Hand-over note, after the visit to the battery-pack line builder

They unpack battery modules from trays with two people and a hoist, and want to stop. They need a six-axis handling robot arm with its module gripper. With our other line builders I expect 1,000 a year.

**The work**
- 210 kg at the tool flange, gripper included; 2,700 mm reach to the wrist centre.
- Four modules at a time, up to 28 kg each, 280 mm apart. Their rims are 116 mm wide, with a hole for a 10 mm pin in each side.
- Modules stick in the tray, so it must be held down. The empty tray (4 kg) is then lifted away by its rim, at two places 1,300 to 1,380 mm apart.
- Trays arrive up to 10 mm out of place.
- No module may drop in an emergency stop (count 1,000 N on each) or when air or power fails.
- Stations stand all round: no dead sector.
- At least 100°/s on the three main axes and 150°/s in the wrist; repeatability ±0.1 mm.

**The site**
- Pedestals 300 mm high with 1,000 mm square tops, and eight M24 anchors at ±325/±235 and ±235/±325 mm.
- Moved by lift truck: tines 125 × 50 mm, 680 mm between centres. At most 1,400 kg with gripper.
- 400 V three-phase, 6 bar air, IP65. Drives and controller stand in a separate cabinet, not our job.
- Tool flange to ISO 9409-1-125; safety to ISO 10218-1.
- The tool's hoses and cables wear first. They must be changeable within a shift, without opening the arm.

**Our side**
Factory cost should stay under €45,000 with gripper. We build heavy handling machinery. Tooling is capped at €150,000, and final assembly has one crane and two fitters per arm.

## Design

**1. The load budget comes first**

Four modules weigh 112 kg, which leaves 98 kg for the gripper. I estimate it at 95 kg, so 3 kg are spare. At full reach, payload and arm together ask about 11,600 N m of the shoulder (A2). That estimate decides the layout.

**2. Where the axes lie**

A2 stands 330 mm out from A1 and 645 mm up. The link arm is 1,150 mm long; the forearm is 1,220 mm long and lies 115 mm above the elbow. With A2 at its front limit, 5° above level, the reach is 330 + 1,150 × cos 5° + 1,225 = 2,701 mm.

Putting A2 on the A1 axis would simplify the column. The arm would then have to be 330 mm longer, and the payload alone would add 210 × 9.81 × 0.33 = 680 N m at A2.

**3. Oil and gas carry most of the shoulder's load**

- *Drive alone:* it would need more than twice the 5,740 N m that our largest drive gives for good.
- *Coil springs:* the same 27 to 40 kN over 248 mm means storing 15.7 kJ. At 1.1 J/cm³ that is about 110 kg of spring steel.
- *Chosen:* a hydraulic cylinder, bore 63 and rod 36, with two 0.95 l gas accumulators, about 40 kg in all.

At 190 bar it pulls 2,099 mm² × 19 MPa = 39.9 kN on a 189 mm lever, or 7,500 N m. The drive keeps 4,100 N m. The cylinder needs no power.

**4. Two motor sizes for six axes**

The cost aim decides this: one 8.5 kW motor serves A1 to A3, one 2.8 kW motor A4 to A6. All have spring-closed brakes. Bought cycloidal reducers give low play and bear the joints on their own bearings; only A5 has another, on its far side.

| Axis | Asked | Rated / peak, N m | Top speed |
|---|---|---|---|
| A1 | 3.5 rad/s² on about 2,800 kg m² | 4,700 / 11,000 | 120°/s |
| A2 | 4,100 N m at full reach, 5,500 overhead and to the rear | 5,740 / 14,000 | 104°/s |
| A3 | about 3,800 N m, arm and modules level; 4,800 with four modules tilted 45° | 5,000 / 12,000 | 112°/s |
| A4, A5 | about 1,000 N m, four modules tilted 45° | 1,060 / 2,450 and 1,100 / 2,500 | 179 and 172°/s |
| A6 | 33 kg m² of gripper and modules | 700 / 1,500 | 220°/s |

A1 sets the motor speed: 20 rpm × 234 = 4,680 rpm, under the motor's 5,000. The base joint sees about 14 kN m of tilt. Its eighteen M16 screws on a 290 mm circle get 4 × 14 / (18 × 0.29) = 10.7 kN each.

**5. Wrist motors away from the wrist**

Motors for A4 and A5 at the wrist would add 2 × 10.7 kg × 9.81 × 1.2 m = 250 N m at A3, and bulk beside the trays. They sit behind the elbow and drive through 30 mm shafts. A6's motor lies inside the forearm. Its drive runs through A5's hollow shaft, then by bevel gears and a toothed belt to a flat reducer at the flange.

**6. More than a full turn, and still a hard stop**

A fixed post 36 mm wide and a dog about 43 mm wide, meeting at 256 mm radius, would leave only 342°. So the dog drags a steel slider along a trough until that meets a buffer at 186°. A1 gets ±185°.

A2, A3 and A5 also have polyurethane buffers just past their limits. A5's case is a loaded gripper at 172°/s: ½ × 129 kg m² × 3.0² = 580 J. Its block gives 88 kN over 13.5 mm, about 600 J.

**7. Iron near the floor, aluminium farther out**

Base, column and link arm are sand-cast ductile iron. Patterns cost far less than dies of this size; whether they fit the tooling cap is still to be costed. Welded boxes would need many plates, and machining all the same. The forearm is aluminium A356 with 12 mm walls, because A2 and A3 carry its weight. Wrist body and swing frame return to iron, since they take the A5 buffers' force in little room.

**8. A gripper that holds without air**

Suction would let go when air fails. Each module instead gets a parallel clamp that springs shut, with a pin in each jaw and a spring-set lock of 1,500 N. Fingers are 35 × 15 mm in 7075-T6: 1,500 N × 89 mm on 0.82 cm³ is 163 MPa at the screw holes.

The open jaws clear a rim by only 2 mm a side, so two cameras find the tray. Four cylinders at 1.8 bar hold it down with about 1,900 N. A self-locking screw sets two outriggers 1,280 to 1,400 mm apart for the empty tray.

**9. Lines that twist, and lines that wear**

Robot cables rise through A1's hollow reducer. They twist 185° over 1.04 m, or 178° a metre (270 if only the length on the axis gives), and are rated for 360. The tool's lines run outside in one conduit, plugged in at the base, with a spring retractor that pays out 300 mm.

**Making**
- Sand casting, then milling or turning: structure, wrist castings, cylinder head, rod eye.
- Turning: pins, shafts, tool flange, piston. Spur gears are hobbed, case-hardened and ground.
- Laser-cut plate and sawn sections: gripper frame, brackets, lids.
- Welding: balancer barrel (honed afterwards), tool adapter, fork slots.
- Bought: motors, reducers, bearings, buffers, accumulators, linear unit, pneumatics, cameras.

**Assembly and service**
1. Fit A1's buffers, slider and cable tube in the base. Lower the column on with its reducer, and fit A1's motor.
2. Fit the A2 and A3 reducers to the link arm and crane it on; then A2's motor, the forearm and A3's motor.
3. Build the wrist on a bench, which frees the crane. Slide it in, then plug in the shafts and the rear motors.
4. Swing the counterbalance up into its fork, pin it and charge it.
5. Lay cables; fit the bench-built gripper and the conduit.
6. Fill with oil, zero the axes, run under load.

Every gear room has fill and drain plugs.

**Check against the brief**
- *Payload 210 kg:* missed in one corner. With the loaded gripper tilted past 45°, A4 and A5 hold more than their ratings, though far less than their peaks, so only in passing. At 45° itself A4 has 6% to spare and A3, arm level, 4% (3,800 + 1,000 = 4,800 N m), which proves nothing until the gripper is weighed. A2 is within rating at full reach; overhead and to the rear, where it holds about 5,500 N m, that isn't shown yet. A 240:1 reducer would give it only 5,100, so it has 270:1: 5,100 × 270 / 240 = 5,740 N m, at 4,680 × 6 / 270 = 104°/s. That is only 4% over the 5,500, which must be worked out again once arm and gripper are weighed. Holding any tilt would take bigger motors and reducers at A4 and A5, for 1,000 / sin 45° = 1,410 N m, and at A3, for 3,800 + 1,410 = 5,210 N m; whether that is needed is for the buyer to say.
- *Reach:* met, 2,701 mm.
- *Four 28 kg modules:* spacing met, clamps 280 mm apart; mass to be weighed; the estimate, 207 kg, leaves only 3 kg.
- *No drop:* to be tested; by calculation each lock holds 1,500 N against 1,000.
- *Tray held down; 10 mm misplacement:* to be tested.
- *Empty tray:* spacing met, 1,280 to 1,400 mm; the grip, 20 N a clamp against 80, is to be tested.
- *No dead sector:* met, ±185°.
- *Speeds:* met, 104 and 172°/s at the slowest axes, for a second or so; rated torque ends at 3,000 rpm.
- *Repeatability, IP65:* to be tested.
- *ISO 10218-1:* missed until the end stops of A1 to A3 are shown to hold a full-speed run-in, as set out below; the rest is to be tested.
- *Pedestal and anchors:* met; the foot is 754 mm square, and the connector box ends 470 mm behind the axis.
- *Tines:* met, windows 154 × 68 mm.
- *Mass:* met, 1,182 kg estimated, perhaps 4% more.
- *Supplies and tool flange:* met: 400 V three-phase motors, 6 bar cylinders, and the 125 mm circle, M10 threads and 80 mm recess of ISO 9409-1-125.
- *Line change:* the layout allows it; the time is to be tested.
- *Cost and tooling:* not costed; castings, patterns and bought parts must be priced against €45,000 and €150,000 before release. Two motor sizes, sand patterns and bought reducers serve them.
- *1,000 a year with one crane and two fitters per arm:* open; the assembly hours must be worked out.

Trade-offs, and what stays open:
- By estimate, four modules may be tilted 45° for good, more only in passing; the buyer has yet to say whether that will do.
- A1 to A3 buffers take only part of a full-speed run-in; brakes and stop metal take the rest. Afterwards the buffer is renewed and the axis inspected. That this metal holds must still be worked out, then tested at full load and speed without the brakes' help, as A1 alone brings ½ × 2,800 × 2.09² = 6,100 J; any longer buffers must leave A1 its full turn and A2 its front limit.
- After an A5 run-in the axis is zeroed again and its far bearing checked, as it may pass its static rating. If the load's weight helps and nothing brakes, about 60 J are left for the stop metal. Bearing and metal must be shown by calculation to hold, or be made stronger, before release.
- The conduit's loop may sag about 100 mm below the base, so the robot needs its pedestal.
- Feeding a 46 mm thick place in the link arm, and one in the forearm, is still to be settled with the foundry.

To the buyer: the model that follows has no proven end stops, and I won't release the robot without them. Must any of your stations hold four modules tilted past 45°? If none does, the wrist's motors and reducers stay as drawn.

design.py (build123d, millimetres) builds the pieces and their assembly, and ends with product, the parts list, where each made piece names the folder of its shop programs. Its other words: bodies: what moves as one, the first standing still; joins: how the copies of a body hold; joints: a tree, each at 0 in the pose drawn; stops: copies that meet at the end of a range; loops: pins that close a linkage; couples: gears, screws, belts and cables; springs: their two ends; order: each copy with the way it comes from, and how far; show: about six seconds of the product at work; stands: false if it is held, hung or bolted down; mounted: what a wall, door or bench holds; yearly: how many are made in a year; spec: the ratings, loads, sizes and flows of such a product; drives: what moves each axis; tools: tool points with their payload; harnesses: wires and cables with their ends, holds and runs, cut to length. Part 1 of 6:

FILE: design.py
"""Six-axis handling robot, 210 kg at 2,700 mm, with counterbalance, dress pack and a four-station module gripper."""

import math
from bisect import bisect
from functools import cache
from itertools import accumulate
from typing import NamedTuple

from build123d import *


# ---------------------------------------------------------------- axes and pose
A2_OUT, A2_HEIGHT = 330, 645
LINK_LENGTH = 1150
ARM_LENGTH, ARM_RISE = 1220, 115
FLANGE_DROP = 215
A2_LIMITS, A3_LIMITS, OVERRUN = (-140, -5), (-120, 168), 1.5  # the controller's angles, and how far past them the buffers stand
A5_LIMIT, A5_OVERRUN, A5_CRUSH = 125, 1, 7  # the same for A5, and how far its buffers give before metal meets
HEADING, LEAN, DIP = -90, 4.5, 11  # the robot's front, the link arm from upright, the arm below level

# ---------------------------------------------------------------- fits and standards
DRAFT = 1.5
SLOPE = math.tan(math.radians(DRAFT))
PRESS, SLIP, RUN = 0.02, 0.05, 0.1  # on the diameter
LEAD_IN, BACKLASH, SHIM = 0.5, 0.04, 0.5  # shims are picked to suit at assembly
PITCH = {3: 0.5, 4: 0.7, 5: 0.8, 6: 1, 8: 1.25, 10: 1.5, 12: 1.75, 16: 2}
CLEARANCE = {3: 3.4, 4: 4.5, 5: 5.5, 6: 6.6, 8: 9, 10: 11, 12: 13.5, 16: 17.5, 24: 26}
COUNTERBORE = {5: 10, 6: 11, 8: 15, 10: 18, 12: 20, 16: 26, 24: 48}
HEAD = {3: (5.5, 2.5), 4: (7, 3), 5: (8.5, 4), 6: (10, 5), 8: (13, 6), 10: (16, 8), 12: (18, 10), 16: (24, 14)}  # ISO 4762: head, key
KEY = {12: (4, 4, 2.5, 16), 19: (6, 6, 3.5, 16), 30: (8, 7, 4, 16), 35: (10, 8, 5, 40), 55: (16, 10, 6, 16)}  # DIN 6885 B by shaft: width, height, depth, length

CUT = Mode.SUBTRACT
CENTRE = [(0, 0)]
WAYS = {"+X": (1, 0, 0), "-X": (-1, 0, 0), "+Y": (0, 1, 0), "-Y": (0, -1, 0), "+Z": (0, 0, 1), "-Z": (0, 0, -1)}


# ================================================================ faces, patterns and features
def facing(way, x=0, y=0, z=0):
    """The plane of a face through (x, y, z) that looks that way."""
    return Plane((x, y, z), x_dir=WAYS["+Y" if "X" in way else "+X"], z_dir=WAYS[way])


def polar(r, angle):
    return r * math.cos(math.radians(angle)), r * math.sin(math.radians(angle))


def ring(d, count, start=0):
    return [polar(d / 2, start + 360 * k / count) for k in range(count)]


def grid(x, y):
    """Spots at plus and minus x and y."""
    return [(u, v) for u in sorted({-x, x}) for v in sorted({-y, y})]


def oblong(x0, x1, y0, y1, r=0):
    return [(x0, y0, r), (x1, y0, r), (x1, y1, r), (x0, y1, r)]


class Holes(NamedTuple):
    """Like holes that go into a face. With a pitch they are tapped; sunk is a counterbore's diameter and depth."""

    face: Plane
    spots: list
    d: float
    depth: float
    through: bool = False
    pitch: float = 0
    sunk: tuple = (0, 0)
    fit: bool = False

    @property
    def drilled(self):
        """Blind threads are drilled three pitches deeper."""
        return self.depth + (0 if self.through else 3 * self.pitch)


def tapped(face, spots, d, depth, through=False, pitch=0):
    return Holes(face, spots, d, depth, through, pitch or PITCH[d])


def clear(face, spots, screw, depth, sunk=0):
    return Holes(face, spots, CLEARANCE[screw], depth, True, sunk=(COUNTERBORE[screw], sunk) if sunk else (0, 0))


def seat(face, d, depth, spots=CENTRE, through=False):
    """An H7 bore with a lead-in."""
    return Holes(face, spots, d, depth, through, fit=True)


def outline(corners):
    """A closed wire through (x, y) or (x, y, corner radius)."""
    points, turns, edges = [Vector(*c[:2]) for c in corners], [], []
    for k, (corner, p) in enumerate(zip(corners, points)):
        r = corner[2] if len(corner) > 2 else 0
        back, on = (points[k - 1] - p).normalized(), (points[(k + 1) % len(points)] - p).normalized()
        half = math.radians(back.get_angle(on)) / 2
        leg = r / math.tan(half)
        turns.append([p + back * leg, p + (back + on).normalized() * (r / math.sin(half) - r), p + on * leg] if r else [p])
    for this, following in zip(turns, turns[1:] + turns[:1]):
        if len(this) > 1:
            edges.append(Edge.make_three_point_arc(*this))
        if (following[0] - this[-1]).length > 1e-6:
            edges.append(Edge.make_line(this[-1], following[0]))
    return Wire(edges)


def spin(profile, face=Plane.XY, mode=Mode.ADD):
    """Revolves (radius, height) corners about the face's normal."""
    side = Plane(face.origin, x_dir=face.x_dir, z_dir=-face.y_dir)
    revolve(side * Face(outline(profile)), Axis(face.origin, face.z_dir), mode=mode)


def prism(shape, z0, z1, face=Plane.XY, mode=Mode.ADD):
    """Extrudes corners or a sketch from z0 to z1 above the face."""
    extrude(face.offset(z0) * (Face(outline(shape)) if isinstance(shape, list) else shape), z1 - z0, dir=face.z_dir, mode=mode)


def wedge(lower, z0, upper, z1, face=Plane.XY, mode=Mode.ADD):
    """A drafted body between two outlines."""
    loft([face.offset(z0) * Face(outline(lower)), face.offset(z1) * Face(outline(upper))], ruled=True, mode=mode)


def disc(d, z0, z1, face=Plane.XY, spots=CENTRE, mode=Mode.ADD):
    with Locations(face.offset(z0)), Locations(*spots):
        Cylinder(d / 2, z1 - z0, align=(Align.CENTER, Align.CENTER, Align.MIN), mode=mode)


def drill(*patterns):
    holes = []
    for h in patterns:
        r, (sunk_d, sunk) = h.d / 2, h.sunk
        mouth = [(sunk_d / 2, 0), (sunk_d / 2, -sunk), (r, -sunk)] if sunk else [(r + LEAD_IN, 0), (r, -LEAD_IN)] if h.fit else [(r, 0)]
        tip = [(r - h.pitch / 2, -h.depth), (r - h.pitch / 2, -h.drilled)] if h.drilled > h.depth else []
        tool = Solid.revolve(Plane.XZ * Face(outline([(0, 0), *mouth, (r, -h.depth), *tip, (0, -h.drilled)])), 360, Axis.Z)
        holes += [h.face * Pos(*spot) * tool for spot in h.spots]
    add(holes, mode=CUT)


def drill_point(h):
    """The cone that the drill leaves under a blind dowel hole."""
    spin([(0, 0), (0, -0.3 * h.d), (h.d / 2, 0)], Plane(h.face.location * Pos(*h.spots[0], -h.depth)), CUT)


def stepped(start, steps, bore=0):
    """The profile of a turned piece: (diameter, up to z) in turn, both ends chamfered."""
    corners, z = [], start
    for d, to in steps:
        corners, z = [*corners, (d / 2, z), (d / 2, to)], to
    (r0, z0), *middle, (r1, z1) = corners
    return [(bore / 2, z0), (r0 - LEAD_IN, z0), (r0, z0 + LEAD_IN), *middle, (r1, z1 - LEAD_IN), (r1 - LEAD_IN, z1), (bore / 2, z1)]


def key_at(shaft, z, mode, length=0):
    """A square-ended key on the +x side of a shaft along z; cut, it is the key's seat, whose round ends lie beyond it."""
    (width, height, depth, _), length = KEY[shaft], length or KEY[shaft][3]
    r = width / 2 * (mode == CUT)
    prism(oblong(-width / 2, width / 2, -length / 2 - r, length / 2 + r, r), -depth, height - depth, facing("+X", shaft / 2, 0, z), mode)


def keyway_top(shaft):
    return shaft / 2 + KEY[shaft][1] - KEY[shaft][2] + 0.3


def keyway_width(shaft):
    return KEY[shaft][0]  # P9: the key has no play


def keyed_bore(shaft, z0, z1):
    disc(shaft, z0, z1, mode=CUT)
    prism(oblong(0, keyway_top(shaft), -keyway_width(shaft) / 2, keyway_width(shaft) / 2), z0, z1, mode=CUT)


def even(rows, count=16):
    """Rows at even steps, on curves that pass through the given ones and never overshoot."""
    rates = [[(v - u) / (b[0] - a[0]) for u, v in zip(a, b)] for a, b in zip(rows, rows[1:])]
    slopes = [rates[0], *([2 * p * q / (p + q) if p * q > 0 else 0 for p, q in zip(a, b)] for a, b in zip(rates, rates[1:])), rates[-1]]
    for i in range(count):
        s = rows[0][0] + (rows[-1][0] - rows[0][0]) * i / (count - 1)
        k = min(bisect([r[0] for r in rows], s), len(rows) - 1) - 1
        h = rows[k + 1][0] - rows[k][0]
        t = (s - rows[k][0]) / h
        yield [(1 + 2 * t) * (1 - t) ** 2 * a + t * (1 - t) ** 2 * h * p + t * t * (3 - 2 * t) * b + t * t * (t - 1) * h * q
               for a, b, p, q in zip(rows[k], rows[k + 1], slopes[k], slopes[k + 1])]


def oval(x, low, high, left, right, fullness):
    """A cast section in two halves that lean in from the parting. Fullness 2 is an ellipse, 6 nearly square."""
    middle, half, edges = (low + high) / 2, (high - low) / 2, []
    for side in (right, -left):
        lean, turns = SLOPE * abs(side) * min(fullness - 2, 1), [k * math.pi / 400 for k in range(401)]
        rise = [0, *(math.sin(t) ** (2 / fullness) for t in turns[1:-1]), 0]
        fine = [Vector(x, middle + (half - lean * r) * math.copysign(abs(math.cos(t)) ** (2 / fullness), math.cos(t)), side * r) for t, r in zip(turns, rise)]
        run = [0, *accumulate((b - a).length for a, b in zip(fine, fine[1:]))]
        spots = [(bisect(run, s := run[-1] * k / 14) - 1, s) for k in range(1, 14)]
        points = [fine[0], *(fine[i] + (fine[i + 1] - fine[i]) * ((s - run[i]) / (run[i + 1] - run[i])) for i, s in spots), fine[-1]]
        ways = [Vector(0, -lean, way * side).normalized() * (run[-1] / 14) for way in (1, -1)]
        edges.append(Edge.make_spline(points, ways, parameters=list(range(15)), scale=False))
    return Wire(edges)


def sculpt(rows, plane=Plane.XZ, section=oval):
    """Lofts a flowing body through its rows."""
    add(Solid.make_loft([plane * section(*row) for row in even(rows)]))


def inside(rows, wall):
    return [(x, low + wall, high - wall, left - wall, right - wall, fullness) for x, low, high, left, right, fullness in rows]


def tooth_half(module, teeth, r, backlash):
    """Half the angle that a 20 degree involute tooth spans at radius r."""
    pitch, angle = module * teeth / 2, math.radians(20)
    there = math.acos(min(pitch * math.cos(angle) / r, 1))
    return math.degrees(math.pi / (2 * teeth) - backlash / (2 * pitch) + math.tan(angle) - angle - math.tan(there) + there)


def toothed(teeth, flank):
    """A wheel's outline from three (radius, half angle) points of a flank and its root; a tooth lies on +x."""
    edges, step = [], 360 / teeth
    for k in range(teeth):
        up, down = ([polar(r, k * step + side * half) for r, half in flank] for side in (-1, 1))
        edges += [Edge.make_line(*up[:2]), Edge.make_three_point_arc(*up[1:]), Edge.make_line(up[3], down[3]), Edge.make_three_point_arc(*down[:0:-1]),
                  Edge.make_line(down[1], down[0]), Edge.make_line(down[0], polar(flank[0][0], (k + 1) * step - flank[0][1]))]
    return Face(Wire(edges))


def spur_outline(teeth, module):
    pitch = module * teeth / 2
    root, tip = pitch - 1.25 * module, pitch + module
    radii = (root, max(pitch * math.cos(math.radians(20)) + 0.05 * module, root + 0.3 * module), pitch + 0.15 * module, tip)
    return toothed(teeth, [(r, tooth_half(module, teeth, r, BACKLASH)) for r in radii])


def in_mesh(teeth, other_teeth, other_turn, bearing):
    """How a gear is turned to mesh with another that lies at that bearing from it."""
    return (bearing + (180 + (bearing + 180 - other_turn) * other_teeth) / teeth) % (360 / teeth)


# ================================================================ servomotors (bought)
class Motor(NamedTuple):
    """The flange lies on z = 0, the shaft points down, the sockets stand on the +x side."""

    square: float
    body: float
    flange: float
    length: float
    pilot: float
    circle: float
    screw: int
    shaft: int
    reach: float
    key: float

    @property
    def spots(self):
        return ring(self.circle, 4, 45)

    @property
    def holes(self):
        return clear(Plane.XY.offset(self.flange), self.spots, self.screw, self.flange)

    @property
    def sockets(self):
        return tapped(facing("+X", self.body / 2, 0, self.length - 58), grid(19, 0), 16, 9, True, 1.5)

    @property
    def shaft_thread(self):
        return tapped(facing("-Z", z=-self.reach), CENTRE, 8 if self.shaft > 20 else 6, 19, True)

    @property
    def stack(self):
        """Stator: outside, bore, from, to."""
        return self.body - 22, (self.body - 22) * 0.6, 24, self.length - 90

    @property
    def brake(self):
        return self.body - 36, self.shaft + 13, self.length - 82, self.length - 52

    @property
    def resolver(self):
        return 52, 21, self.length - 30, self.length - 10


MAIN_MOTOR = Motor(180, 172, 18, 245, 114.3, 200, 12, 35, 58, 40)
WRIST_MOTOR = Motor(126, 116, 12, 230, 110, 130, 8, 19, 40, 32)
SOCKET_HEIGHT, SOCKET_REACH = 19, 22
CORD, GROOVE_DEPTH, GROOVE_WIDTH, FACE_RING = 2, 1.5, 2.8, 122  # O-rings are squeezed by a quarter
FACE_GROOVE = oblong((FACE_RING + CORD - GROOVE_WIDTH) / 2, (FACE_RING + CORD + GROOVE_WIDTH) / 2, 0, GROOVE_DEPTH)


@cache
def make_motor_housing(m):
    a, b, notch = m.square / 2, m.body / 2, m.spots[0][0] - HEAD[m.screw][0] / 2 - 2
    quarter = [(b, -notch, 3), (b, notch, 3), (notch, notch, 7)]
    with BuildPart() as housing:
        prism(oblong(-a, a, -a, a, 24), 0, m.flange)
        disc(m.pilot - SLIP, -4, 0)
        prism([(x * c - y * s, x * s + y * c, r) for c, s in ((1, 0), (0, 1), (-1, 0), (0, -1)) for x, y, r in quarter], m.flange, m.length - 36)
        spin([(0, m.length - 36), (b - 8, m.length - 36), (b - 12, m.length, 8), (0, m.length)])  # resolver cap
        for z in (m.flange + 22, m.length - 86):  # seams of the end shields
            with BuildSketch() as seam:
                Rectangle(m.square, m.square)
                Rectangle(m.body - 2, m.body - 2, mode=CUT)
            prism(seam.sketch.face(), z, z + 1.5, mode=CUT)
        for d, _, z0, z1 in (m.stack, m.brake, m.resolver):
            disc(d, z0, z1, mode=CUT)
        disc(m.shaft + 6, -4, m.length - 8, mode=CUT)  # the two rotor bearings
        if m == MAIN_MOTOR:
            spin(FACE_GROOVE, mode=CUT)
        drill(m.holes, m.sockets)
    return housing.part


@cache
def make_rotor(m):
    _, bore, z0, z1 = m.stack
    journal = m.shaft + 6 - SLIP
    with BuildPart() as rotor:
        spin(stepped(-m.reach, [(m.shaft - PRESS, -4), (journal, z0 + RUN), (m.shaft + 14, z0 + 16), (bore - 1.5, z1 - 16),
                                (m.shaft + 14, z1 - RUN), (journal, m.resolver[2] - 2), (20, m.resolver[3])]))
        key_at(m.shaft, 3 + m.key / 2 - m.reach, Mode.ADD, m.key)
        drill(m.shaft_thread)
    return rotor.part


@cache
def make_sleeve(outside, bore, z0, z1):
    """Any plain ring: stator, brake, resolver, bearing ring, bush, seal."""
    with BuildPart() as sleeve:
        disc(outside, z0, z1)
        disc(bore, z0, z1, mode=CUT)
    return sleeve.part


@cache
def make_motor_socket():
    """A swivelling M23 angle socket; its mouth looks along +y."""
    with BuildPart() as socket:
        disc(16, -7, 0)
        disc(24, 0, SOCKET_HEIGHT)
        disc(26, -14, SOCKET_REACH, facing("+Y", z=SOCKET_HEIGHT))
        disc(20, SOCKET_REACH - 8, SOCKET_REACH, facing("+Y", z=SOCKET_HEIGHT), mode=CUT)
        disc(16, 0, SOCKET_REACH, facing("+Y", z=SOCKET_HEIGHT))  # insert
    return socket.part


# ================================================================ cycloidal reducers (bought)
class Cycloid(NamedTuple):
    """Two lobed discs, from z0 to z1, roll in a ring of pins; a main bearing lies on each side."""

    circle: float
    pins: int
    pin_d: float
    throw: float
    z0: float
    z1: float
    bearing: float
    crossed: bool = False  # one crossed-roller bearing on the output side in place of the pair

    @property
    def bearings(self):
        return [self.z0 - self.bearing] if self.crossed else [self.z0 - self.bearing, self.z1]

    @property
    def middle(self):
        return (self.z0 + self.z1) / 2


class Cranks(NamedTuple):
    """The spur stage of a main reducer: a sun gear turns three crankshafts."""

    module: float
    sun: int
    planet: int
    journal: float
    first: float = 0  # the angle at which the first one stands

    @property
    def spots(self):
        return ring(self.module * (self.sun + self.planet), 3, self.first)

    @property
    def cam(self):
        return self.journal + 10


class Reducer(NamedTuple):
    """The carrier's face lies on z = 0, and the unit stands above it."""

    carrier: tuple  # diameter, length, bore
    pilot: tuple  # diameter, height
    stage: Cycloid
    case: tuple  # where it starts, then (diameter, up to z) for neck, flange and spigot
    case_screws: tuple  # circle, count, thread
    carrier_screws: tuple
    gauge: tuple  # diameter and height at which the zeroing cartridge stands
    ports: tuple  # the angles at which oil plugs stand in the flange's rim
    cranks: Cranks = None
    posts: tuple = ()  # a wrist reducer's output pins: circle, count, diameter

    @property
    def flange(self):
        return self.case[1][1], self.case[2][1]

    @property
    def spigot(self):
        return self.case[3 if len(self.case) > 3 else 1][0]

    @property
    def groove(self):
        """The height of the O-ring on the spigot."""
        return self.flange[1] + 4 if len(self.case) > 3 else self.flange[0] - 4

    @property
    def gears(self):
        return self.carrier[1] + 3, self.carrier[1] + 3 + 10 * self.cranks.module

    @property
    def seal(self):
        section = 3.5 if self.stage.crossed else self.stage.bearing / 2
        return self.carrier[0] + 2 * section, self.carrier[0] - 0.4, self.case[0], self.case[0] + section

    @property
    def case_spots(self):
        return ring(*self.case_screws[:2], 180 / self.case_screws[1])

    @property
    def carrier_spots(self):
        return ring(*self.carrier_screws[:2], 0 if self.pilot[0] == MAIN_MOTOR.pilot else 180 / self.carrier_screws[1])

    @property
    def post_spots(self):
        return ring(*self.posts[:2], 180 / self.posts[1])

    @property
    def case_holes(self):
        return clear(facing("-Z", z=self.flange[0]), self.case_spots, self.case_screws[2], self.flange[1] - self.flange[0])

    @property
    def carrier_holes(self):
        return tapped(facing("-Z"), self.carrier_spots, self.carrier_screws[2], 1.75 * self.carrier_screws[2], True)

    @property
    def gauge_thread(self):
        return tapped(facing("+X", self.gauge[0] / 2 - 0.5, 0, self.gauge[1]), CENTRE, 8, 10, True, 1)

    @property
    def gauge_pin(self):
        """From the cartridge's seat to its tip, which rests 0.5 off the carrier's rim."""
        return (self.gauge[0] - self.carrier[0]) / 2 - 1

    @property
    def port_threads(self):
        c = self.stage
        rim = facing("+X", self.case[2][0] / 2 - 0.5, 0, c.z0 - c.bearing / 2 if c.crossed else sum(self.flange) / 2)
        return [tapped(Plane(Rot(0, 0, angle) * rim.location), CENTRE, 12, 10, True, 1.5) for angle in self.ports]


RV1 = Reducer((350, 104, 116), (0, 0), Cycloid(352, 60, 10, 2, 44, 84, 14), (10, (390, 18), (462, 40), (384, 120)), (424, 18, 12), (290, 18, 16), (462, 25), (180,), Cranks(2, 72, 42, 38))
RV2 = Reducer((290, 112, 52), (MAIN_MOTOR.pilot, 5), Cycloid(292, 60, 8, 1.6, 50, 92, 14), (6, (340, 22), (404, 64), (330, 130)), (372, 24, 12), (170, 12, 16), (404, 30), (-135,), Cranks(1.5, 18, 81, 34))
RV3 = Reducer((226, 98, 52), (MAIN_MOTOR.pilot, 5), Cycloid(228, 56, 7, 1.3, 44, 80, 14), (4, (264, 16), (318, 52), (258, 112)), (290, 24, 10), (170, 12, 16), (318, 24), (-90,), Cranks(1.25, 18, 78, 26, 120))
RV4 = Reducer((170, 91, 45), (80, 3), Cycloid(172, 44, 6, 1.2, 40, 66, 10), (10, (198, 45), (238, 70), (204, 80)), (218, 24, 8), (146, 16, 10), (198, 22), (-90,), posts=(116, 8, 20))
RV5 = Reducer((136, 54, 40), (86, 3), Cycloid(146, 45, 5, 1, 19, 37, 8), (5, (170, 36), (212, 54)), (191, 12, 8), (108, 14, 10), (212, 48), (180,), posts=(108, 14, 16))
# A6's unit is built flat for this wrist. Its crossed rollers, 14 across on a circle of 135 (C0 110 kN), bear 7,400 N m of tilt.
# The loaded gripper asks 1,230 N m in a swing and 3,000 in an emergency stop, which with its forces leaves a static safety of 2.2.
RV6 = Reducer((135, 43, 24), (50, 3), Cycloid(138, 122, 1.8, 0.35, 28.5, 40.5, 20, True), (0.5, (154, 1.5), (190, 29), (150, 42.5)), (170, 8, 8), (102, 12, 10), (190, 6.5), (90, -90),
              posts=(84, 8, 14))
RV5_CASE_HOLES = clear(facing("+Z", z=RV5.flange[1]), RV5.case_spots, 8, RV5.flange[1] - RV5.flange[0], 9)
RV5_CARRIER_HOLES = clear(facing("+Z", z=RV5.carrier[1]), RV5.carrier_spots, 10, RV5.carrier[1], 12)
RV5_COVER_THREADS = tapped(RV5_CASE_HOLES.face, ring(RV5.case_screws[0], 6, 30), 6, 14, True)
RV6_CASE_HOLES = RV6.case_holes._replace(sunk=(COUNTERBORE[8], 9))
RV6_CAP_SEAT = seat(facing("-Z", z=-RV6.pilot[1]), 32, 5)  # a sealing cap shuts the carrier's bore under the input shaft
A1_PINION_TEETH, CENTRE_TEETH, CENTRE_WHEEL, CENTRE_JOURNAL = 20, 130, (130, 152), 132
A1_MOTOR_OFFSET = RV1.cranks.module * (A1_PINION_TEETH + CENTRE_TEETH) / 2
INPUT_WEB = 84
FACE_SEALED = (RV2, RV3, RV4, RV5)  # oil stands on both sides of these carriers' faces


def centre_journal(play=0):
    """The centre gear's bearing in the A1 carrier."""
    top = RV1.carrier[1]
    return [(CENTRE_JOURNAL + play, top - 10 - play), (CENTRE_JOURNAL + 8 + play, top - 4 + play), (CENTRE_JOURNAL + play, top + 3)]


def carrier_posts(rv):
    """The three posts between the crankshafts."""
    inner, outer = rv.carrier[2] / 2 + 14, rv.stage.circle / 2 - 22
    return [outline([(*polar(r, middle + angle), 5) for r, angle in ((inner, -16), (outer, -28), (outer + 2, 0), (outer, 28), (inner, 16))]) for middle in (60, 180, 300)]


def roller_row(rv, play=0):
    """The ring that crossed rollers sweep; they run in V raceways of case and carrier."""
    return [(rv.carrier[0] / 2 + r, rv.stage.bearing / 2 + z) for r, z in ring(rv.stage.bearing + 2 * play, 4)]


@cache
def make_reducer_case(rv):
    (start, *steps), c, d, gauge = rv.case, rv.stage, rv.carrier[0], rv.gauge_thread
    with BuildPart() as case:
        spin(stepped(start, [(step - SLIP, z) for step, z in steps], d + 1))
        disc(rv.seal[0], *rv.seal[2:], mode=CUT)
        for z in c.bearings:
            add(Pos(0, 0, z) * make_main_bearing(rv), mode=CUT)
        disc(c.circle + 1, c.z0, c.z1, mode=CUT)
        disc(c.pin_d, c.z0 + RUN, c.z1 - RUN, spots=ring(c.circle, c.pins))
        spin(oblong(rv.spigot / 2 - GROOVE_DEPTH, rv.spigot / 2, rv.groove - GROOVE_WIDTH / 2, rv.groove + GROOVE_WIDTH / 2), mode=CUT)
        drill(*{RV5: [RV5_CASE_HOLES, RV5_COVER_THREADS], RV6: [RV6_CASE_HOLES]}.get(rv) or [rv.case_holes])
        drill(gauge, Holes(gauge.face.offset(1), CENTRE, 13, 1), Holes(gauge.face, CENTRE, 3.2, (rv.gauge[0] - d) / 2))
        for port in rv.port_threads:
            drill(port, Holes(port.face.offset(1), CENTRE, 17.5, 1), Holes(port.face, CENTRE, 3 if c.crossed else 6, (rv.case[2][0] - d) / 2))
    return case.part


@cache
def make_reducer_carrier(rv):
    (d, length, bore), c, (pilot_d, pilot) = rv.carrier, rv.stage, rv.pilot
    with BuildPart() as carrier:
        steps = [(d, c.z0), (d - c.bearing, length)] if c.crossed else [(d, c.z0 - c.bearing - SLIP), (d - c.bearing, c.z1 + c.bearing + SLIP), (d, length)]
        spin(stepped(-pilot, [*([(pilot_d - SLIP, 0)] if pilot else []), *steps], bore + RUN))
        disc(d, c.z0, c.z1, mode=CUT)
        if c.crossed:
            spin(roller_row(rv, SLIP), Plane.XY.offset(c.bearings[0]), CUT)
            drill(RV6_CAP_SEAT)
        if rv.cranks:
            for post in carrier_posts(rv):
                prism(Face(post), c.z0, c.z1)
            disc(rv.cranks.journal + RUN, c.z0 - 14, length, spots=rv.cranks.spots, mode=CUT)
        else:
            disc(rv.posts[2], c.z0, c.z1, spots=rv.post_spots)
        if rv == RV1:
            spin(stepped(length - 16, centre_journal(RUN)), mode=CUT)
        if rv in FACE_SEALED:
            spin(FACE_GROOVE, mode=CUT)
        prism([(d / 2 - 1.5, 0), (d / 2 + 1, -4), (d / 2 + 1, 4)], rv.gauge[1] - 2, rv.gauge[1] + 2, mode=CUT)  # reference notch
        drill(RV5_CARRIER_HOLES if rv == RV5 else rv.carrier_holes)
    return carrier.part


@cache
def make_cycloid_disc(rv):
    """One lobe fewer than there are pins. Turned over, it runs half a lobe later."""
    c, gap = rv.stage, rv.stage.pin_d / 2 + RUN

    def flank(lobe):
        t = 360 * lobe / (c.pins - 1)
        pin, wobble = (Vector(*polar(r, angle - 90 / (c.pins - 1))) for r, angle in ((c.circle / 2, t), (c.throw, c.pins * t)))
        return pin - wobble - (pin - wobble * c.pins).normalized() * gap

    span = 0.6, c.z1 - c.middle - RUN
    with BuildPart() as lobed:
        prism(Face(Wire([Edge.make_three_point_arc(*(flank(lobe + t) for t in (t0, (t0 + t1) / 2, t1)))
                         for lobe in range(c.pins - 1) for t0, t1 in ((-0.12, 0.12), (0.12, 0.5), (0.5, 0.88))])), *span)
        if rv.cranks:
            disc(rv.carrier[2] + 4, *span, mode=CUT)
            disc(rv.cranks.cam + RUN, *span, spots=rv.cranks.spots, mode=CUT)
            for post in carrier_posts(rv):
                prism(Face(post.offset_2d(c.throw + 1)), *span, mode=CUT)
        else:
            disc(rv.carrier[2] + 16 + RUN, *span, mode=CUT)
            disc(rv.posts[2] + 2 * (c.throw + RUN), *span, spots=rv.post_spots, mode=CUT)
    return lobed.part


def cams(c, d, angle=0):
    """Two opposed eccentrics with their roller bearings."""
    disc(d, c.middle + PRESS, c.z1 - SLIP, spots=[polar(c.throw, angle)])
    disc(d, c.z0 + SLIP, c.middle - PRESS, spots=[polar(-c.throw, angle)])
    disc(d + 2 * c.throw + 2, c.middle - 0.5, c.middle + 0.5)  # thrust washer


@cache
def make_crankshaft(rv):
    with BuildPart() as crank:
        spin(stepped(rv.stage.z0 - 13, [(rv.cranks.journal, rv.gears[1] + 1)]))
        cams(rv.stage, rv.cranks.cam)
        prism(spur_outline(rv.cranks.planet, rv.cranks.module), *rv.gears)
    return crank.part


@cache
def make_main_bearing(rv):
    d, section = rv.carrier[0], rv.stage.bearing
    with BuildPart() as row:
        spin(roller_row(rv) if rv.stage.crossed else oblong((d - section + SLIP) / 2, (d + section) / 2, 0, section))
    return row.part


@cache
def make_sealing_cap():
    """A steel cup in 0.8 of rubber, drawn free and as one: its rim is larger than its bore."""
    with BuildPart() as cap:
        disc(RV6_CAP_SEAT.d + 0.3, -RV6_CAP_SEAT.depth, 0)
        disc(RV6_CAP_SEAT.d - 4, -RV6_CAP_SEAT.depth, -1.5, mode=CUT)
    return cap.part


@cache
def make_centre_gear():
    with BuildPart() as gear:
        spin(stepped(RV1.carrier[1] - 14, centre_journal()))
        prism(spur_outline(RV1.cranks.sun, RV1.cranks.module), RV1.gears[0], CENTRE_WHEEL[0])
        prism(spur_outline(CENTRE_TEETH, RV1.cranks.module), *CENTRE_WHEEL)
        disc(RV1.carrier[2], 0, 200, mode=CUT)
    return gear.part


@cache
def make_input_gear(length, teeth, module):
    """A main reducer's input gear, keyed and screwed to the motor's shaft; length counts from the motor's flange."""
    end = -MAIN_MOTOR.reach
    with BuildPart() as gear:
        spin(stepped(1 - length, [(module * (teeth - 3), end - 8), (50, -6)]))
        prism(spur_outline(teeth, module), -length, 11 * module - length)
        keyed_bore(MAIN_MOTOR.shaft, end, -6)
        drill(clear(facing("-Z", z=-length), CENTRE, 8, length + end, length + end - INPUT_WEB))
    return gear.part


@cache
def make_eccentric(rv, angle, shaft, shoulder, key, clip):
    """A wrist reducer's input shaft. Its stub takes a keyed hub between a shoulder and a circlip."""
    (_, length, bore), out = rv.carrier, math.copysign(1, clip - shoulder)
    with BuildPart() as eccentric:
        disc(bore, 3, length - 2)
        cams(rv.stage, bore + 16, angle)
        disc(min(shaft, bore), *sorted((length - 2 if out > 0 else 3, shoulder)))
        disc(shaft + PRESS / 2, *sorted((shoulder, clip + out * CLIP_END[shaft])))
        disc(shaft + 8, *sorted((shoulder - 2 * out, shoulder)))
        key_at(shaft, key, Mode.ADD if rv == RV4 else CUT)  # A4's comes with its key
        cut_groove(*circlip_groove(shaft, clip + CIRCLIPS[shaft][1] * (out > 0)))
        if rv == RV4:
            disc(36, 0, 2 * length, mode=CUT)
            disc(WHEEL_NEEDLE[0] - SLIP, *WHEEL_NEEDLE[2:], Plane.XY.offset(clip + CLIP_END[shaft]), mode=CUT)
    return eccentric.part


# ================================================================ standard parts (bought)
BEARINGS = {"6004": (20, 42, 12), "3004": (20, 42, 16), "6201": (12, 32, 10), "6906": (30, 47, 9), "6816": (80, 100, 10), "NNF5008": (40, 68, 38)}  # bore, outside, width
NEEDLE = (18 + SLIP, 12, 0, 12)  # HK1212
WHEEL_NEEDLE = (37 + SLIP, 30 + 2 * PRESS, -12, 0)  # HK3012: in the end of the A4 input, it carries the hollow shaft beside the A5 wheel
THRUST_WASHER = (24, 12.2, 0, 1.5)
CIRCLIPS = {12: (11.5, 1), 20: (19, 1.2), 30: (28.6, 1.5), 55: (52, 2)}  # DIN 471 by shaft: groove diameter, thickness
CLIP_END = {12: 2.5, 30: 3.4, 55: 5}  # how far a shaft stands out of a hub that a circlip keeps on
SHAFT_SEALS = {"Tube seal": (110, 130, 12), "Pinion seal": (26, 36, 7), "Quill seal": (12, 26, 7)}  # shaft, bore, width


class Buffer(NamedTuple):
    """A hard polyurethane block on a steel plate. It is struck square on its face and bears on a cast abutment; its two screws only keep it in place."""

    long: float
    wide: float
    height: float
    plate: float = 6

    @property
    def holes(self):
        return clear(Plane.XY.offset(self.height), grid(self.long / 2 - 12, 0), 6, self.height, self.height - self.plate)

    def threads(self, face):
        return tapped(face, self.holes.spots, 6, 13)


# Brakes and stop metal are to take what is left of a run-in at top speed; that those of A1 to A3 hold must still be worked out and tested. After one, the buffer is renewed and the axis inspected.
BUFFERS = {"A1 buffer": Buffer(56, 50, 56), "A2 buffer": Buffer(56, 56, 40), "Chin buffer": Buffer(70, 36, 40), "A3 buffer": Buffer(50, 36, 32), "A5 buffer": Buffer(64, 34, 36)}
A1_BUFFER, A2_BUFFER, CHIN_BUFFER, A3_BUFFER, A5_BUFFER = BUFFERS.values()


@cache
def make_screw(d, length):
    head, key = HEAD[d]
    with BuildPart() as screw:
        spin(stepped(-length, [(d, 0), (head, d)]))
        prism(ring(key / math.cos(math.pi / 6), 6), 0.45 * d, d, mode=CUT)
    return screw.part


@cache
def make_set_screw(d, length):
    with BuildPart() as screw:
        spin(stepped(-length, [(d, 0)]))
        prism(ring(0.58 * d, 6), -d / 2, 0, mode=CUT)
    return screw.part


@cache
def make_plug(d):
    """DIN 908 screw plug."""
    with BuildPart() as plug:
        spin(stepped(-8, [(d, 0), (d + 5, 3)]))
        prism(ring(0.58 * d, 6), -3, 3, mode=CUT)
    return plug.part


@cache
def make_nut(d, flats, height, collar=0):
    with BuildPart() as nut:
        prism(ring(flats / math.cos(math.pi / 6), 6), 0, height)
        if collar:
            disc(flats - 1, height, height + collar)  # holds the nylon ring
        disc(d, 0, height + collar, mode=CUT)
    return nut.part


def make_shaft_seal(shaft, bore, width):
    """Drawn free: the rubber case is larger than its bore, and the lip smaller than its shaft."""
    return make_sleeve(bore + 0.3, shaft - 0.4, 0, width)


@cache
def make_key(shaft):
    with BuildPart() as key:
        key_at(shaft, 0, Mode.ADD)
    return key.part


@cache
def make_dowel(d, length):
    with BuildPart() as dowel:
        spin(stepped(0, [(d, length)]))
    return dowel.part


@cache
def make_o_ring(bore, cord):
    with BuildPart() as o_ring:
        Torus((bore + cord) / 2, cord / 2)
    return o_ring.part


@cache
def make_circlip(shaft):
    (bore, t), ears = CIRCLIPS[shaft], [(0.575 * shaft, y) for _, y in grid(0, 3)]
    with BuildPart() as clip:
        disc(1.2 * shaft, -t, 0, spots=[(-0.6, 0)])
        disc(4.5, -t, 0, spots=ears)
        disc(bore, -t, 0, mode=CUT)
        disc(2, -t, 0, spots=ears, mode=CUT)
        prism(oblong(0, shaft, -1, 1), -t, 0, mode=CUT)
    return clip.part


def circlip_groove(shaft, z):
    """Diameter, from and to of the groove for a circlip that ends at z."""
    bore, t = CIRCLIPS[shaft]
    return bore, z - t - RUN, z


def cut_groove(d, z0, z1):
    spin(oblong(d / 2, d, z0, z1), mode=CUT)


@cache
def make_gauge_cartridge(rv):
    """Its sprung pin is pushed 2 mm down into the reference notch to find an axis's zero."""
    with BuildPart() as cartridge:
        spin(stepped(-rv.gauge_pin, [(3, -8), (8, 0), (10, 5)]))
        prism(ring(12.5, 6), 0, 2.5)
    return cartridge.part


@cache
def make_block_buffer(b):
    with BuildPart() as buffer:
        prism(oblong(-b.long / 2, b.long / 2, -b.wide / 2, b.wide / 2, 5), 0, b.height)
        chamfer(buffer.faces().sort_by(Axis.Z)[-1].edges(), 2)
        drill(b.holes)
    return buffer.part


@cache
def make_bearing_ring(number, outer):
    """The row of balls is drawn as a ridge on the inner ring."""
    bore, outside, width = BEARINGS[number]
    land, ball = (bore / 2 + share * (outside - bore) + SLIP * outer for share in (0.22, 0.36))
    rim, side = (outside if outer else bore) / 2, 0.25 * width - PRESS * outer
    with BuildPart() as race:
        spin([(rim, 0), (land, 0), (land, side), (ball, side), (ball, width - side), (land, width - side), (land, width), (rim, width)])
    return race.part


# ================================================================ base
FOOTPRINT, FOOT, BASE_TOP = 754, 32, 240
BELL = [(0, 0), (300, 0), (299, 30), (206, 52, 120), (194, BASE_TOP + 5), (0, BASE_TOP + 5)]
BELL_ROOM = [(0, 0), (262, 0), (260, 18), (188, 38, 125), (177, BASE_TOP - 30, 8), (0, BASE_TOP - 30)]
BOX_HALF, BOX_TOP, BOX_FRONT, BOX_BACK, BOX_SLANT, BOX_WALL = 172, 328, -289, -470, 3, 12
BOX_FACE = Plane(Pos(BOX_BACK, 0, 0) * Rot(0, BOX_SLANT, 0) * facing("-X", z=BOX_TOP / 2).location)
BOX_WINDOW = oblong(-138, 138, -136, 136, 20)
PANEL_SPOTS = [*grid(151, 149), *grid(151, 0), *grid(0, 149)]
FORK_AT, FORK_PAD = [(x, y) for x in (-150, 115) for y in (-330, 330)], 36
FORK_SPOTS = grid(27, 0)
TUBE_D, TUBE_BORE, TUBE_FLANGE, TUBE_LIP, TUBE_TOP = 110, 100, 120, 6, 519
HOLDER_SPOTS, HOLDER_FOOT = grid(44, 0), 9
# A1 turns more than once round: a dog on the column drags a slider along the front of the connector box, until that meets a buffer at 186 degrees
# The slider lies in a trough. The dog passes over the buffers and strikes above them, so a keeper in the slider's groove holds its heel down.
STOP_X, STOP_FLOOR, STOP_PLATE, STOP_HALF, STOP_TRAVEL, STOP_AXIS, STOP_LEDGE = -291, 187, 50, 33, 67, 251, 210
STOP_SIDE = [(62, 0, 3), (62, 30, 3), (STOP_HALF, 33, 4), (STOP_HALF, 91, 3), (18, 91, 4), (18, 126, 3)]  # foot, body and head; 240 MPa with its buffer crushed
STOP_OUTLINE = [*STOP_SIDE, *((-y, z, r) for y, z, r in reversed(STOP_SIDE))]
STOP_CHEEK, STOP_WALL, STOP_TOP = STOP_HALF + STOP_TRAVEL + A1_BUFFER.height + 0.7, 30, STOP_AXIS + A1_BUFFER.long / 2
KEEPER, KEEPER_X, KEEPER_OUTLINE, KEEPER_SEAT = 20, -226, oblong(-27, 23, -92, 92, 5), oblong(-12, 24, -94, 94, 5)
STOP_GROOVE = (STOP_LEDGE - STOP_FLOOR - 2, STOP_LEDGE - STOP_FLOOR + KEEPER + 2, 14)  # from, to, depth
TUNNEL_ROOF = STOP_FLOOR - 18

BASE_FACE = facing("+Z", z=BASE_TOP)
BASE_SEAT = seat(BASE_FACE.offset(5), RV1.carrier[0] + SLIP, 5)
TUBE_SEAT = seat(BASE_FACE, TUBE_FLANGE, TUBE_LIP)
TUBE_WAY = Holes(BASE_FACE.offset(-TUBE_LIP), CENTRE, 112, 30 - TUBE_LIP, True)
BASE_CARRIER_HOLES = clear(facing("-Z", z=BASE_TOP - 32), RV1.carrier_spots, 16, 32, 4)
ANCHOR_HOLES = clear(facing("+Z", z=FOOT + 1), [*grid(325, 235), *grid(235, 325)], 24, FOOT + 1, 3)  # for eight M24 anchors
FORK_THREADS = tapped(facing("+Z", z=FORK_PAD), [(x + u, y) for x, y in FORK_AT for u, _ in FORK_SPOTS], 16, FORK_PAD, True)
PANEL_THREADS = tapped(BOX_FACE, PANEL_SPOTS, 6, 13)
KEEPER_THREADS = tapped(facing("+Z", KEEPER_X, 0, STOP_LEDGE), [(0, y) for y in range(-72, 73, 36)], 12, 24)
KEEPER_HOLES = clear(Plane.XY.offset(KEEPER), KEEPER_THREADS.spots, 12, KEEPER)
A1_BUFFER_THREADS = [A1_BUFFER.threads(Plane((STOP_X + STOP_PLATE / 2, side * STOP_CHEEK, STOP_AXIS), x_dir=(0, side * SLOPE, 1), z_dir=(0, -side, SLOPE)))
                     ._replace(depth=STOP_WALL + 1, through=True) for side in (-1, 1)]
STOP_DRAIN = Holes(facing("+Y", STOP_X + STOP_PLATE / 2, STOP_CHEEK + STOP_WALL + 2, STOP_FLOOR + 4.5), CENTRE, 8, STOP_WALL + 5, True)
BASE_HOLDER_THREADS = tapped(Plane((-265, 0, 22), x_dir=(0, 1, 0), z_dir=(0, 0, 1)), HOLDER_SPOTS, 8, 22, True)


@cache
def base_skin():
    a = FOOTPRINT / 2
    plan = lambda a: [(a, -a, 85), (a, -130, 60), (a - 55, -70, 60), (a - 55, 70, 60), (a, 130, 60), (a, a, 85), (70, a, 30), (30, a - 50, 30), (-30, a - 50, 30), (-70, a, 30),
                      (-a, a, 85), (-a, -a, 85), (-70, -a, 30), (-30, 50 - a, 30), (30, 50 - a, 30), (70, -a, 30)]
    lean, slant, front = BOX_TOP * SLOPE, BOX_TOP * math.tan(math.radians(BOX_SLANT)), STOP_X + STOP_PLATE + 2
    flank = lambda z: STOP_CHEEK + (z - STOP_AXIS) * SLOPE
    trough = lambda z: oblong(BOX_FRONT - z * SLOPE, front + (z - STOP_FLOOR) * SLOPE, -flank(z), flank(z))
    with BuildPart() as skin:
        wedge(plan(a), 0, plan(a - 2), FOOT)
        spin(BELL)
        wedge(oblong(BOX_BACK, BOX_FRONT, -BOX_HALF, BOX_HALF, 4), 0, oblong(BOX_BACK + slant, BOX_FRONT - lean, lean - BOX_HALF, BOX_HALF - lean, 4), BOX_TOP)
        wedge(oblong(-310, 0, -166, 166, 10), 0, oblong(-310, 0, -160, 160, 10), STOP_LEDGE - 4)  # cable tunnel
        wedge(trough(STOP_FLOOR), STOP_FLOOR, trough(STOP_LEDGE), STOP_LEDGE, mode=CUT)
        extrude(KEEPER_THREADS.face.offset(-4) * Face(outline(KEEPER_SEAT)), 4, taper=2 * DRAFT)
        for side in (-1, 1):
            cheek = lambda z: oblong(-335 + z * SLOPE, -205 - z * SLOPE, *sorted((side * flank(z), side * (2 * STOP_CHEEK + STOP_WALL - flank(z)))), 6)
            wedge(cheek(0), 0, cheek(STOP_TOP), STOP_TOP)
        for x, y in FORK_AT:
            wedge(oblong(x - 48, x + 48, y - 40, y + 40, 12), FOOT - 4, oblong(x - 46, x + 46, y - 38, y + 38, 10), FORK_PAD)
    return skin.part


@cache
def base_room():
    x = BASE_HOLDER_THREADS.face.origin.X
    with BuildPart() as room:
        spin(BELL_ROOM)
        prism(oblong(-146, 146, -30, TUNNEL_ROOF, 20), -330, -80, facing("+X"))
        prism(oblong(-150, 150, -30, BOX_TOP - BOX_WALL, 20), BOX_BACK + 40, BOX_FRONT - 22, facing("+X"))
        prism(BOX_WINDOW, -50, 0, BOX_FACE)
        prism(oblong(x - 20, x + 20, -270, 270), 0, BASE_HOLDER_THREADS.depth, mode=CUT)  # bridge for the cable clamp
        prism(oblong(-500, 500, -500, 500), -40, 0, mode=CUT)
    return room.part


@cache
def make_base():
    with BuildPart() as base:
        add(base_skin())
        add(base_room(), mode=CUT)
        drill(BASE_SEAT, TUBE_SEAT, TUBE_WAY, BASE_CARRIER_HOLES, ANCHOR_HOLES, FORK_THREADS, PANEL_THREADS, BASE_HOLDER_THREADS, KEEPER_THREADS, STOP_DRAIN, *A1_BUFFER_THREADS)
    return base.part


@cache
def make_stop_slider():
    low, high, depth = STOP_GROOVE
    with BuildPart() as slider:
        prism(STOP_OUTLINE, 0, STOP_PLATE)
        prism(oblong(-STOP_TRAVEL, STOP_TRAVEL, low, high), STOP_PLATE - depth, STOP_PLATE, mode=CUT)
    return slider.part


@cache
def make_stop_keeper():
    with BuildPart() as keeper:
        prism(KEEPER_OUTLINE, 0, KEEPER)
        drill(KEEPER_HOLES)
    return keeper.part


FORK_PLATE, FORK_SOLE = 20, 15
FORK_OUTLINE = [(-34, 0), (34, 0), (48, 14, 10), (120, 14, 18), (120, 122, 18), (-92, 122, 18), (-92, 14, 18), (-48, 14, 10)]
FORK_WINDOW = oblong(-68, 86, 34, 102, 12)
FORK_SOLE_OUTLINE = oblong(-44, 44, -36, 36, 10)
FORK_SOLE_HOLES = clear(Plane.XY.offset(FORK_SOLE), FORK_SPOTS, 16, FORK_SOLE)


@cache
def make_fork_slot():
    with BuildPart() as slot:
        prism(FORK_OUTLINE, 0, FORK_PLATE)
        prism(FORK_WINDOW, 0, FORK_PLATE, mode=CUT)
    return slot.part


@cache
def make_fork_sole():
    with BuildPart() as sole:
        prism(FORK_SOLE_OUTLINE, 0, FORK_SOLE)
        drill(FORK_SOLE_HOLES)
    return sole.part


CABLE_TUBE = stepped(0, [(TUBE_FLANGE - SLIP, TUBE_LIP), (RV1.carrier[2] - RUN, TUBE_LIP + 11), (TUBE_D, TUBE_TOP - BASE_TOP + TUBE_LIP)], TUBE_BORE)
TUBE_GROOVE = (RV1.carrier[2] - 2 * GROOVE_DEPTH, TUBE_LIP + 4, TUBE_LIP + 4 + GROOVE_WIDTH)  # its O-ring keeps the A1 oil out of the base


@cache
def make_cable_tube():
    with BuildPart() as tube:
        spin(CABLE_TUBE)
        cut_groove(*TUBE_GROOVE)
    return tube.part


@cache
def make_tube_cap():
    """Its lip lies loosely round the cables, and sheds water off the tube's mouth."""
    r = TUBE_BORE / 2
    with BuildPart() as cap:
        spin([(r - 3, -10), (r + 0.2, -10), (r + 0.2, 0), (r + 4, 0), (r + 4, 3), (24, 12), (24, 10), (r - 3, 2)])
    return cap.part

PANEL, GASKET, GASKET_GAP = 5, 1, 0.8  # flat rubber gaskets: free, and squeezed
PANEL_FACE, PANEL_OUTLINE = Plane.XY.offset(PANEL), oblong(-161, 161, -160, 160, 6)
PANEL_HOLES = clear(PANEL_FACE, PANEL_SPOTS, 6, PANEL)
POWER_AT, POWER_SPOTS = (0, 60), grid(65, 16)  # housing size 24 B
ROUND_SOCKETS = {"data": (0, -70), "bus": (70, -10), "cam1": (25, -10), "cam2": (-25, -10), "air": (-70, -10)}
EARTH_AT, LUG_THICKNESS = (-95, 100), 1.2
HOSE_ENTRY, ENTRY_THREAD, ENTRY_HEX, ENTRY_RADIUS, ENTRY_BEND, ENTRY_LENGTH = (102, 100), 40, 8, 40, 45, 34
ENTRY_BARREL = Pos(ENTRY_RADIUS, 0, ENTRY_HEX) * Rot(0, ENTRY_BEND, 0) * Pos(-ENTRY_RADIUS, 0)


@cache
def make_connector_plate():
    x, y = POWER_AT
    with BuildPart() as plate:
        prism(PANEL_OUTLINE, 0, PANEL)
        prism(oblong(x - 56, x + 56, y - 18, y + 18, 3), 0, PANEL, mode=CUT)
        disc(20.4, 0, PANEL, spots=list(ROUND_SOCKETS.values()), mode=CUT)
        disc(ENTRY_THREAD + 0.4, 0, PANEL, spots=[HOSE_ENTRY], mode=CUT)
        drill(PANEL_HOLES, POWER_THREADS, EARTH_THREAD)
    return plate.part


POWER_THREADS = tapped(PANEL_FACE, [(POWER_AT[0] + u, POWER_AT[1] + v) for u, v in POWER_SPOTS], 4, PANEL, True)
POWER_HOLES = clear(Plane.XY.offset(5), POWER_SPOTS, 4, 5)
POWER_MODULES = [(4, 2)] * 3 + [(2.5, 3)] * 2 + [(1.6, 6)]  # pin diameter and rows: main motors, wrist motors, brakes
EARTH_THREAD = tapped(PANEL_FACE, [EARTH_AT], 6, PANEL, True)


@cache
def make_power_socket():
    with BuildPart() as socket:
        prism(oblong(-70, 70, -22, 22, 5), 0, 5)
        prism(oblong(-60, 60, -21.5, 21.5, 5), 5, 30)
        prism(oblong(-55, 55, -17, 17, 3), -12, 0)
        prism(oblong(-55, 55, -17, 17, 3), 14, 30, mode=CUT)
        prism(oblong(-46, 46, 21.5, 30, 3), 12, 40)  # locking lever
        for k, (d, rows) in enumerate(POWER_MODULES):
            disc(d, 14, 25, spots=[(14.6 * (k - 2.5) + u, 28 * ((row + 0.5) / rows - 0.5)) for u in (-3.5, 3.5) for row in range(rows)])
        drill(POWER_HOLES)
    return socket.part


@cache
def make_round_socket(pins):
    """A bulkhead coupler with an M20 thread; without pins, it passes air."""
    with BuildPart() as socket:
        disc(20, -16, 0)
        prism(ring(31, 6), 0, 5)
        disc(22, 5, 22)
        disc(16 if pins else 12, 10, 22, mode=CUT)
        if pins:
            disc(1, 10, 17, spots=ring(5.5, pins, 180 / pins))
        else:
            disc(8, -16, 10, mode=CUT)
    return socket.part


# ================================================================ rotating column
COLUMN_FOOT, COLUMN_WALL = BASE_TOP + RV1.flange[1], 15
DRUM = [(0, COLUMN_FOOT), (231, COLUMN_FOOT), (231, 388, 14), (168, 452, 60), (0, 470)]
DRUM_ROOM = [(0, COLUMN_FOOT + 14), (196, COLUMN_FOOT + 14), (200, 394, 14), (156, 438, 30), (0, 450)]
CHEEK_FACE, A2_MOTOR_FACE, CHEEK_MOUTH = -6, 45, 168
CHEEK = [(0, CHEEK_FACE), (204, CHEEK_FACE), (206, 0), (202, 128, 45), (150, CHEEK_MOUTH, 10), (0, CHEEK_MOUTH)]
CHEEK_ROOM = [(0, A2_MOTOR_FACE), (126, A2_MOTOR_FACE), (140, 22, 8), (189, 22, 12), (186, 120, 32), (138, 156, 4), (138, 215), (0, 215)]
HULL = [  # x, bottom, top, left, right, fullness
    (-415, 545, 658, 92, 206, 5), (-330, 496, 668, 128, 202, 4.5), (-240, 436, 668, 162, 190, 3.8), (-150, 385, 670, 186, 178, 3.4), (-40, 362, 682, 200, 166, 3.2),
    (70, 364, 728, 200, 142, 3), (170, 384, 796, 184, 96, 2.9), (260, 416, 832, 160, 56, 2.9), (350, 458, 836, 128, 40, 2.9)]
SWEEP = [(0, -CHEEK_FACE), (214, -CHEEK_FACE, 4), (222, 300), (0, 300)]  # room for the link arm's hub
PIVOT_X, PIVOT_Z, PIVOT_FACE, BALANCER_Y = -400, 600, -228, -265
TAIL = [(0, PIVOT_FACE), (52, PIVOT_FACE), (54, PIVOT_FACE + 8), (65, PIVOT_FACE + 8, 4), (71, 0), (68, 112, 22), (0, 112)]
DECK, DECK_THICKNESS, BOX_PAD = 520, 22, 680
WELL = [(-262, 0, 300), (-254, -142, 45), (72, -118, 50), (82, 0, 300), (74, 145, 50), (-254, 128, 45)]
HATCH = [(-368, 0, 200), (-362, -160, 25), (-274, -160, 25), (-268, 0, 200), (-272, 105, 25), (-364, 85, 25)]
DECK_PAD = oblong(-246, 72, -96, 120, 30)
RDC_AT, RDC_SPOTS = (-365, -70), grid(45, 93)
BOX_RIBS = [[(RDC_AT[0] + x + u, *rest) for u, *rest in ((-19, 0), (-13, -182, 8), (13, -182, 8), (19, 0), (17, 42, 8), (-17, 42, 8))] for x, _ in RDC_SPOTS[::2]]
# Just past A2's rear limit, a lug on the link arm meets a buffer behind the cheek; past its front limit, a cam meets one on the chin under the hub.
LUG_ANGLE, LUG_RADIUS, LUG_HALF, LUG_TAPER, LUG_Y = 22, 236, 38, 4, -100
A2_ABUTMENT = {  # by y: corners along the blow from the buffer's seat, and outward
    -130: [(0, -37), (44, -68), (58, -52), (32, 30), (0, 30)], 0: [(0, -39), (90, -105), (110, -84), (58, 34), (0, 34)]}
A2_ABUTMENT_FOOT = {0: [(0, -60), (74, -122), *A2_ABUTMENT[0][2:]], 70: [(6, -60), (72, -121), (75, -117), (42, -84), (6, -55)]}
STOP_CAM_ANGLE, STOP_CAM_RADIUS, CHIN_RIGHT = 62, 228, 138
CHIN = [(100, 384, 432), (230, 387, 436), (330, 392, 446), (400, 402, 462), (450, 420, 490)]  # x, bottom, top
CHIN_SWEEP = [(0, -CHEEK_FACE), (208, -CHEEK_FACE), (212, 160), (0, 160)]
DOG, DOG_HEIGHTS = [(212, -31), (272, -18, 6), (272, 18, 6), (212, 31)], (COLUMN_FOOT + 3, COLUMN_FOOT + 33)  # drags the A1 stop, also from the far end of its trough
SIDE_PAD = (90, -236, 364)

A2_SIDE = facing("+Y", A2_OUT, 0, A2_HEIGHT)
COLUMN_SOLE = facing("-Z", z=COLUMN_FOOT)
COLUMN_SEAT = seat(COLUMN_SOLE, RV1.spigot, 14, through=True)
COLUMN_THREADS = tapped(COLUMN_SOLE, RV1.case_spots, 12, 26)
NOTCH, NOTCH_HEIGHT, NOTCHES = oblong(217, 250, -17, 17, 10.5), 50, 18
DECK_FACE, A1_MOTOR_FACE = facing("+Z", z=DECK), facing("+Z", -A1_MOTOR_OFFSET, 0, DECK)
A1_PILOT = seat(A1_MOTOR_FACE, MAIN_MOTOR.pilot, DECK_THICKNESS + 10, through=True)
A1_MOTOR_THREADS = tapped(A1_MOTOR_FACE, MAIN_MOTOR.spots, 12, 20)
TUBE_SEAL_SEAT = seat(DECK_FACE, 130, 12)
DECK_WAY = Holes(DECK_FACE.offset(-12), CENTRE, 116, DECK_THICKNESS - 2, True)
DECK_THREADS = tapped(DECK_FACE, [(-22, 102), (22, 102)], 8, 16)
DECK_PLUG_THREAD = tapped(DECK_FACE, [(48, -76)], 12, DECK_THICKNESS + 10, True, 1.5)
A2_CARRIER_FACE, A2_SEAT_FACE = facing("-Y", A2_OUT, CHEEK_FACE, A2_HEIGHT), A2_SIDE.offset(A2_MOTOR_FACE)
A2_PILOT = seat(A2_CARRIER_FACE, MAIN_MOTOR.pilot, A2_MOTOR_FACE - CHEEK_FACE, through=True)
A2_CARRIER_HOLES = clear(A2_SEAT_FACE, RV2.carrier_spots, 16, A2_MOTOR_FACE - CHEEK_FACE, 17)
A2_MOTOR_THREADS = tapped(A2_SEAT_FACE, MAIN_MOTOR.spots, 12, 20)
PIN_D, PIN_LENGTH, PIVOT_BOSS = 40, 130, 68
PIVOT_SEAT = seat(facing("-Y", PIVOT_X, PIVOT_FACE, PIVOT_Z), 50, 32)
PIVOT_THREADS = tapped(PIVOT_SEAT.face, ring(80, 8), 8, 20)
RDC_THREADS = tapped(facing("+Z", *RDC_AT, BOX_PAD), RDC_SPOTS, 6, 11)
DECK_TIE_THREAD = tapped(DECK_FACE, [(-138, 108)], 5, 9)
DECK_EARTH_THREAD = tapped(DECK_FACE, [(-36, -80), (-68, 104)], 6, 12)  # for the earth wires from the base and to the link arm
SIDE_THREADS = tapped(facing("-Y", *SIDE_PAD), grid(26, 0), 8, 13)
REAR_STOP = (Pos(A2_SIDE.origin) * Rot(0, A2_LIMITS[0] + 90 - OVERRUN + LUG_ANGLE, 0) * Pos(-LUG_HALF, 0, LUG_RADIUS) * Rot(0, LUG_TAPER, 0) * Pos(-A2_BUFFER.height))
FRONT_STOP = Pos(A2_SIDE.origin) * Rot(0, A2_LIMITS[1] + 90 + OVERRUN + STOP_CAM_ANGLE, 0) * Pos(CHIN_BUFFER.height, 0, STOP_CAM_RADIUS)
A2_BUFFER_THREADS = A2_BUFFER.threads(Plane(REAR_STOP * Plane((0, LUG_Y, 0), x_dir=(0, 0, 1), z_dir=(1, -SLOPE, 0)).location))
CHIN_BUFFER_THREADS = CHIN_BUFFER.threads(Plane(FRONT_STOP * Plane((0, LUG_Y, 0), x_dir=(-SLOPE, 1, 0), z_dir=(-1, -SLOPE, 0)).location))


def chin_section(x, bottom, top):
    return facing("+X", x) * outline([(0, bottom), (72, bottom + 14, 40), (104, top - 3), (0, top), (-CHIN_RIGHT, top - 4, 6), (-CHIN_RIGHT, bottom + 5, 14)])


@cache
def column_skin():
    seat_at = lambda y: (LUG_Y - y) * SLOPE
    with BuildPart() as chin:
        sculpt(CHIN, Plane.XY, chin_section)
        spin(CHIN_SWEEP, facing("-Y", A2_OUT, 0, A2_HEIGHT), CUT)
        prism([(seat_at(-160), -160), (seat_at(0), 0), (50, 120), (-90, 120), (-90, -160)], -90, 60, Plane(FRONT_STOP), CUT)
    with BuildPart() as skin:
        sculpt(HULL)
        spin(DRUM)
        spin(SWEEP, facing("-Y", A2_OUT, 0, A2_HEIGHT), CUT)
        spin(CHEEK, A2_SIDE)
        spin(TAIL, facing("+Y", PIVOT_X, 0, PIVOT_Z))
        add(chin.part)
        for rows in (A2_ABUTMENT_FOOT, A2_ABUTMENT):
            loft([REAR_STOP * (facing("-Y", y=y) * Face(outline([(-u - seat_at(y), v) for u, v in corners]))) for y, corners in rows.items()], ruled=True)
        wedge(oblong(-52, 52, -24, 24, 12), -90, oblong(-46, 46, -19, 19, 8), 0, SIDE_THREADS.face)
        for rib in BOX_RIBS:
            prism(rib, PIVOT_Z + 20, BOX_PAD)
    return skin.part


@cache
def column_rooms():
    """The open hull above the deck, and the oil room below it."""
    with BuildPart() as hull:
        sculpt(inside(HULL, COLUMN_WALL))
        prism(oblong(-242, 146, -300, 300), 0, DECK - 3, mode=CUT)
        prism(DECK_PAD, DECK - 10, DECK, mode=CUT)
        spin([(0, 300), (214, 300), (214, 404), (164, 456), (0, 466)], mode=CUT)
        spin([(0, -24), (228, -24, 14), (238, 300), (0, 300)], facing("-Y", A2_OUT, 0, A2_HEIGHT), CUT)
        disc(330, 0, 250, A2_SIDE, mode=CUT)
        prism(oblong(290, 500, -100, 300), 0, 1000, mode=CUT)
        spin(CHEEK_ROOM, A2_SIDE)
        spin([(0, -156), (50, -156, 8), (54, 96, 12), (0, 96)], facing("+Y", PIVOT_X, 0, PIVOT_Z))
        disc(116, -PIVOT_BOSS, 0, PIVOT_SEAT.face, mode=CUT)
        prism(WELL, DECK + 70, 860)
        prism(HATCH, 400, 570)
    with BuildPart() as oil:
        sculpt(inside(HULL, COLUMN_WALL + 7))
        prism(oblong(-220, 124, -300, 300), COLUMN_FOOT, DECK - DECK_THICKNESS - 10, mode=Mode.INTERSECT)
        spin(DRUM_ROOM)
    return hull.part, oil.part


def cut_notches(below=0):
    extrude([Pos(0, 0, COLUMN_FOOT - below) * Rot(0, 0, 360 * k / NOTCHES) * Face(outline(NOTCH)) for k in range(NOTCHES)], NOTCH_HEIGHT + below, mode=CUT)


@cache
def make_column():
    with BuildPart() as column:
        add(column_skin())
        add(column_rooms(), mode=CUT)
        cut_notches()
        prism(DOG, *DOG_HEIGHTS)
        drill(COLUMN_SEAT, COLUMN_THREADS, A1_PILOT, A1_MOTOR_THREADS, TUBE_SEAL_SEAT, DECK_WAY, DECK_THREADS, DECK_PLUG_THREAD)
        drill(A2_PILOT, A2_CARRIER_HOLES, A2_MOTOR_THREADS, PIVOT_SEAT, PIVOT_THREADS, RDC_THREADS, SIDE_THREADS, A2_BUFFER_THREADS, CHIN_BUFFER_THREADS, DECK_TIE_THREAD, DECK_EARTH_THREAD)
    return column.part


# ================================================================ link arm: A2 at the origin, A3 above it
LINK_WALL = 18
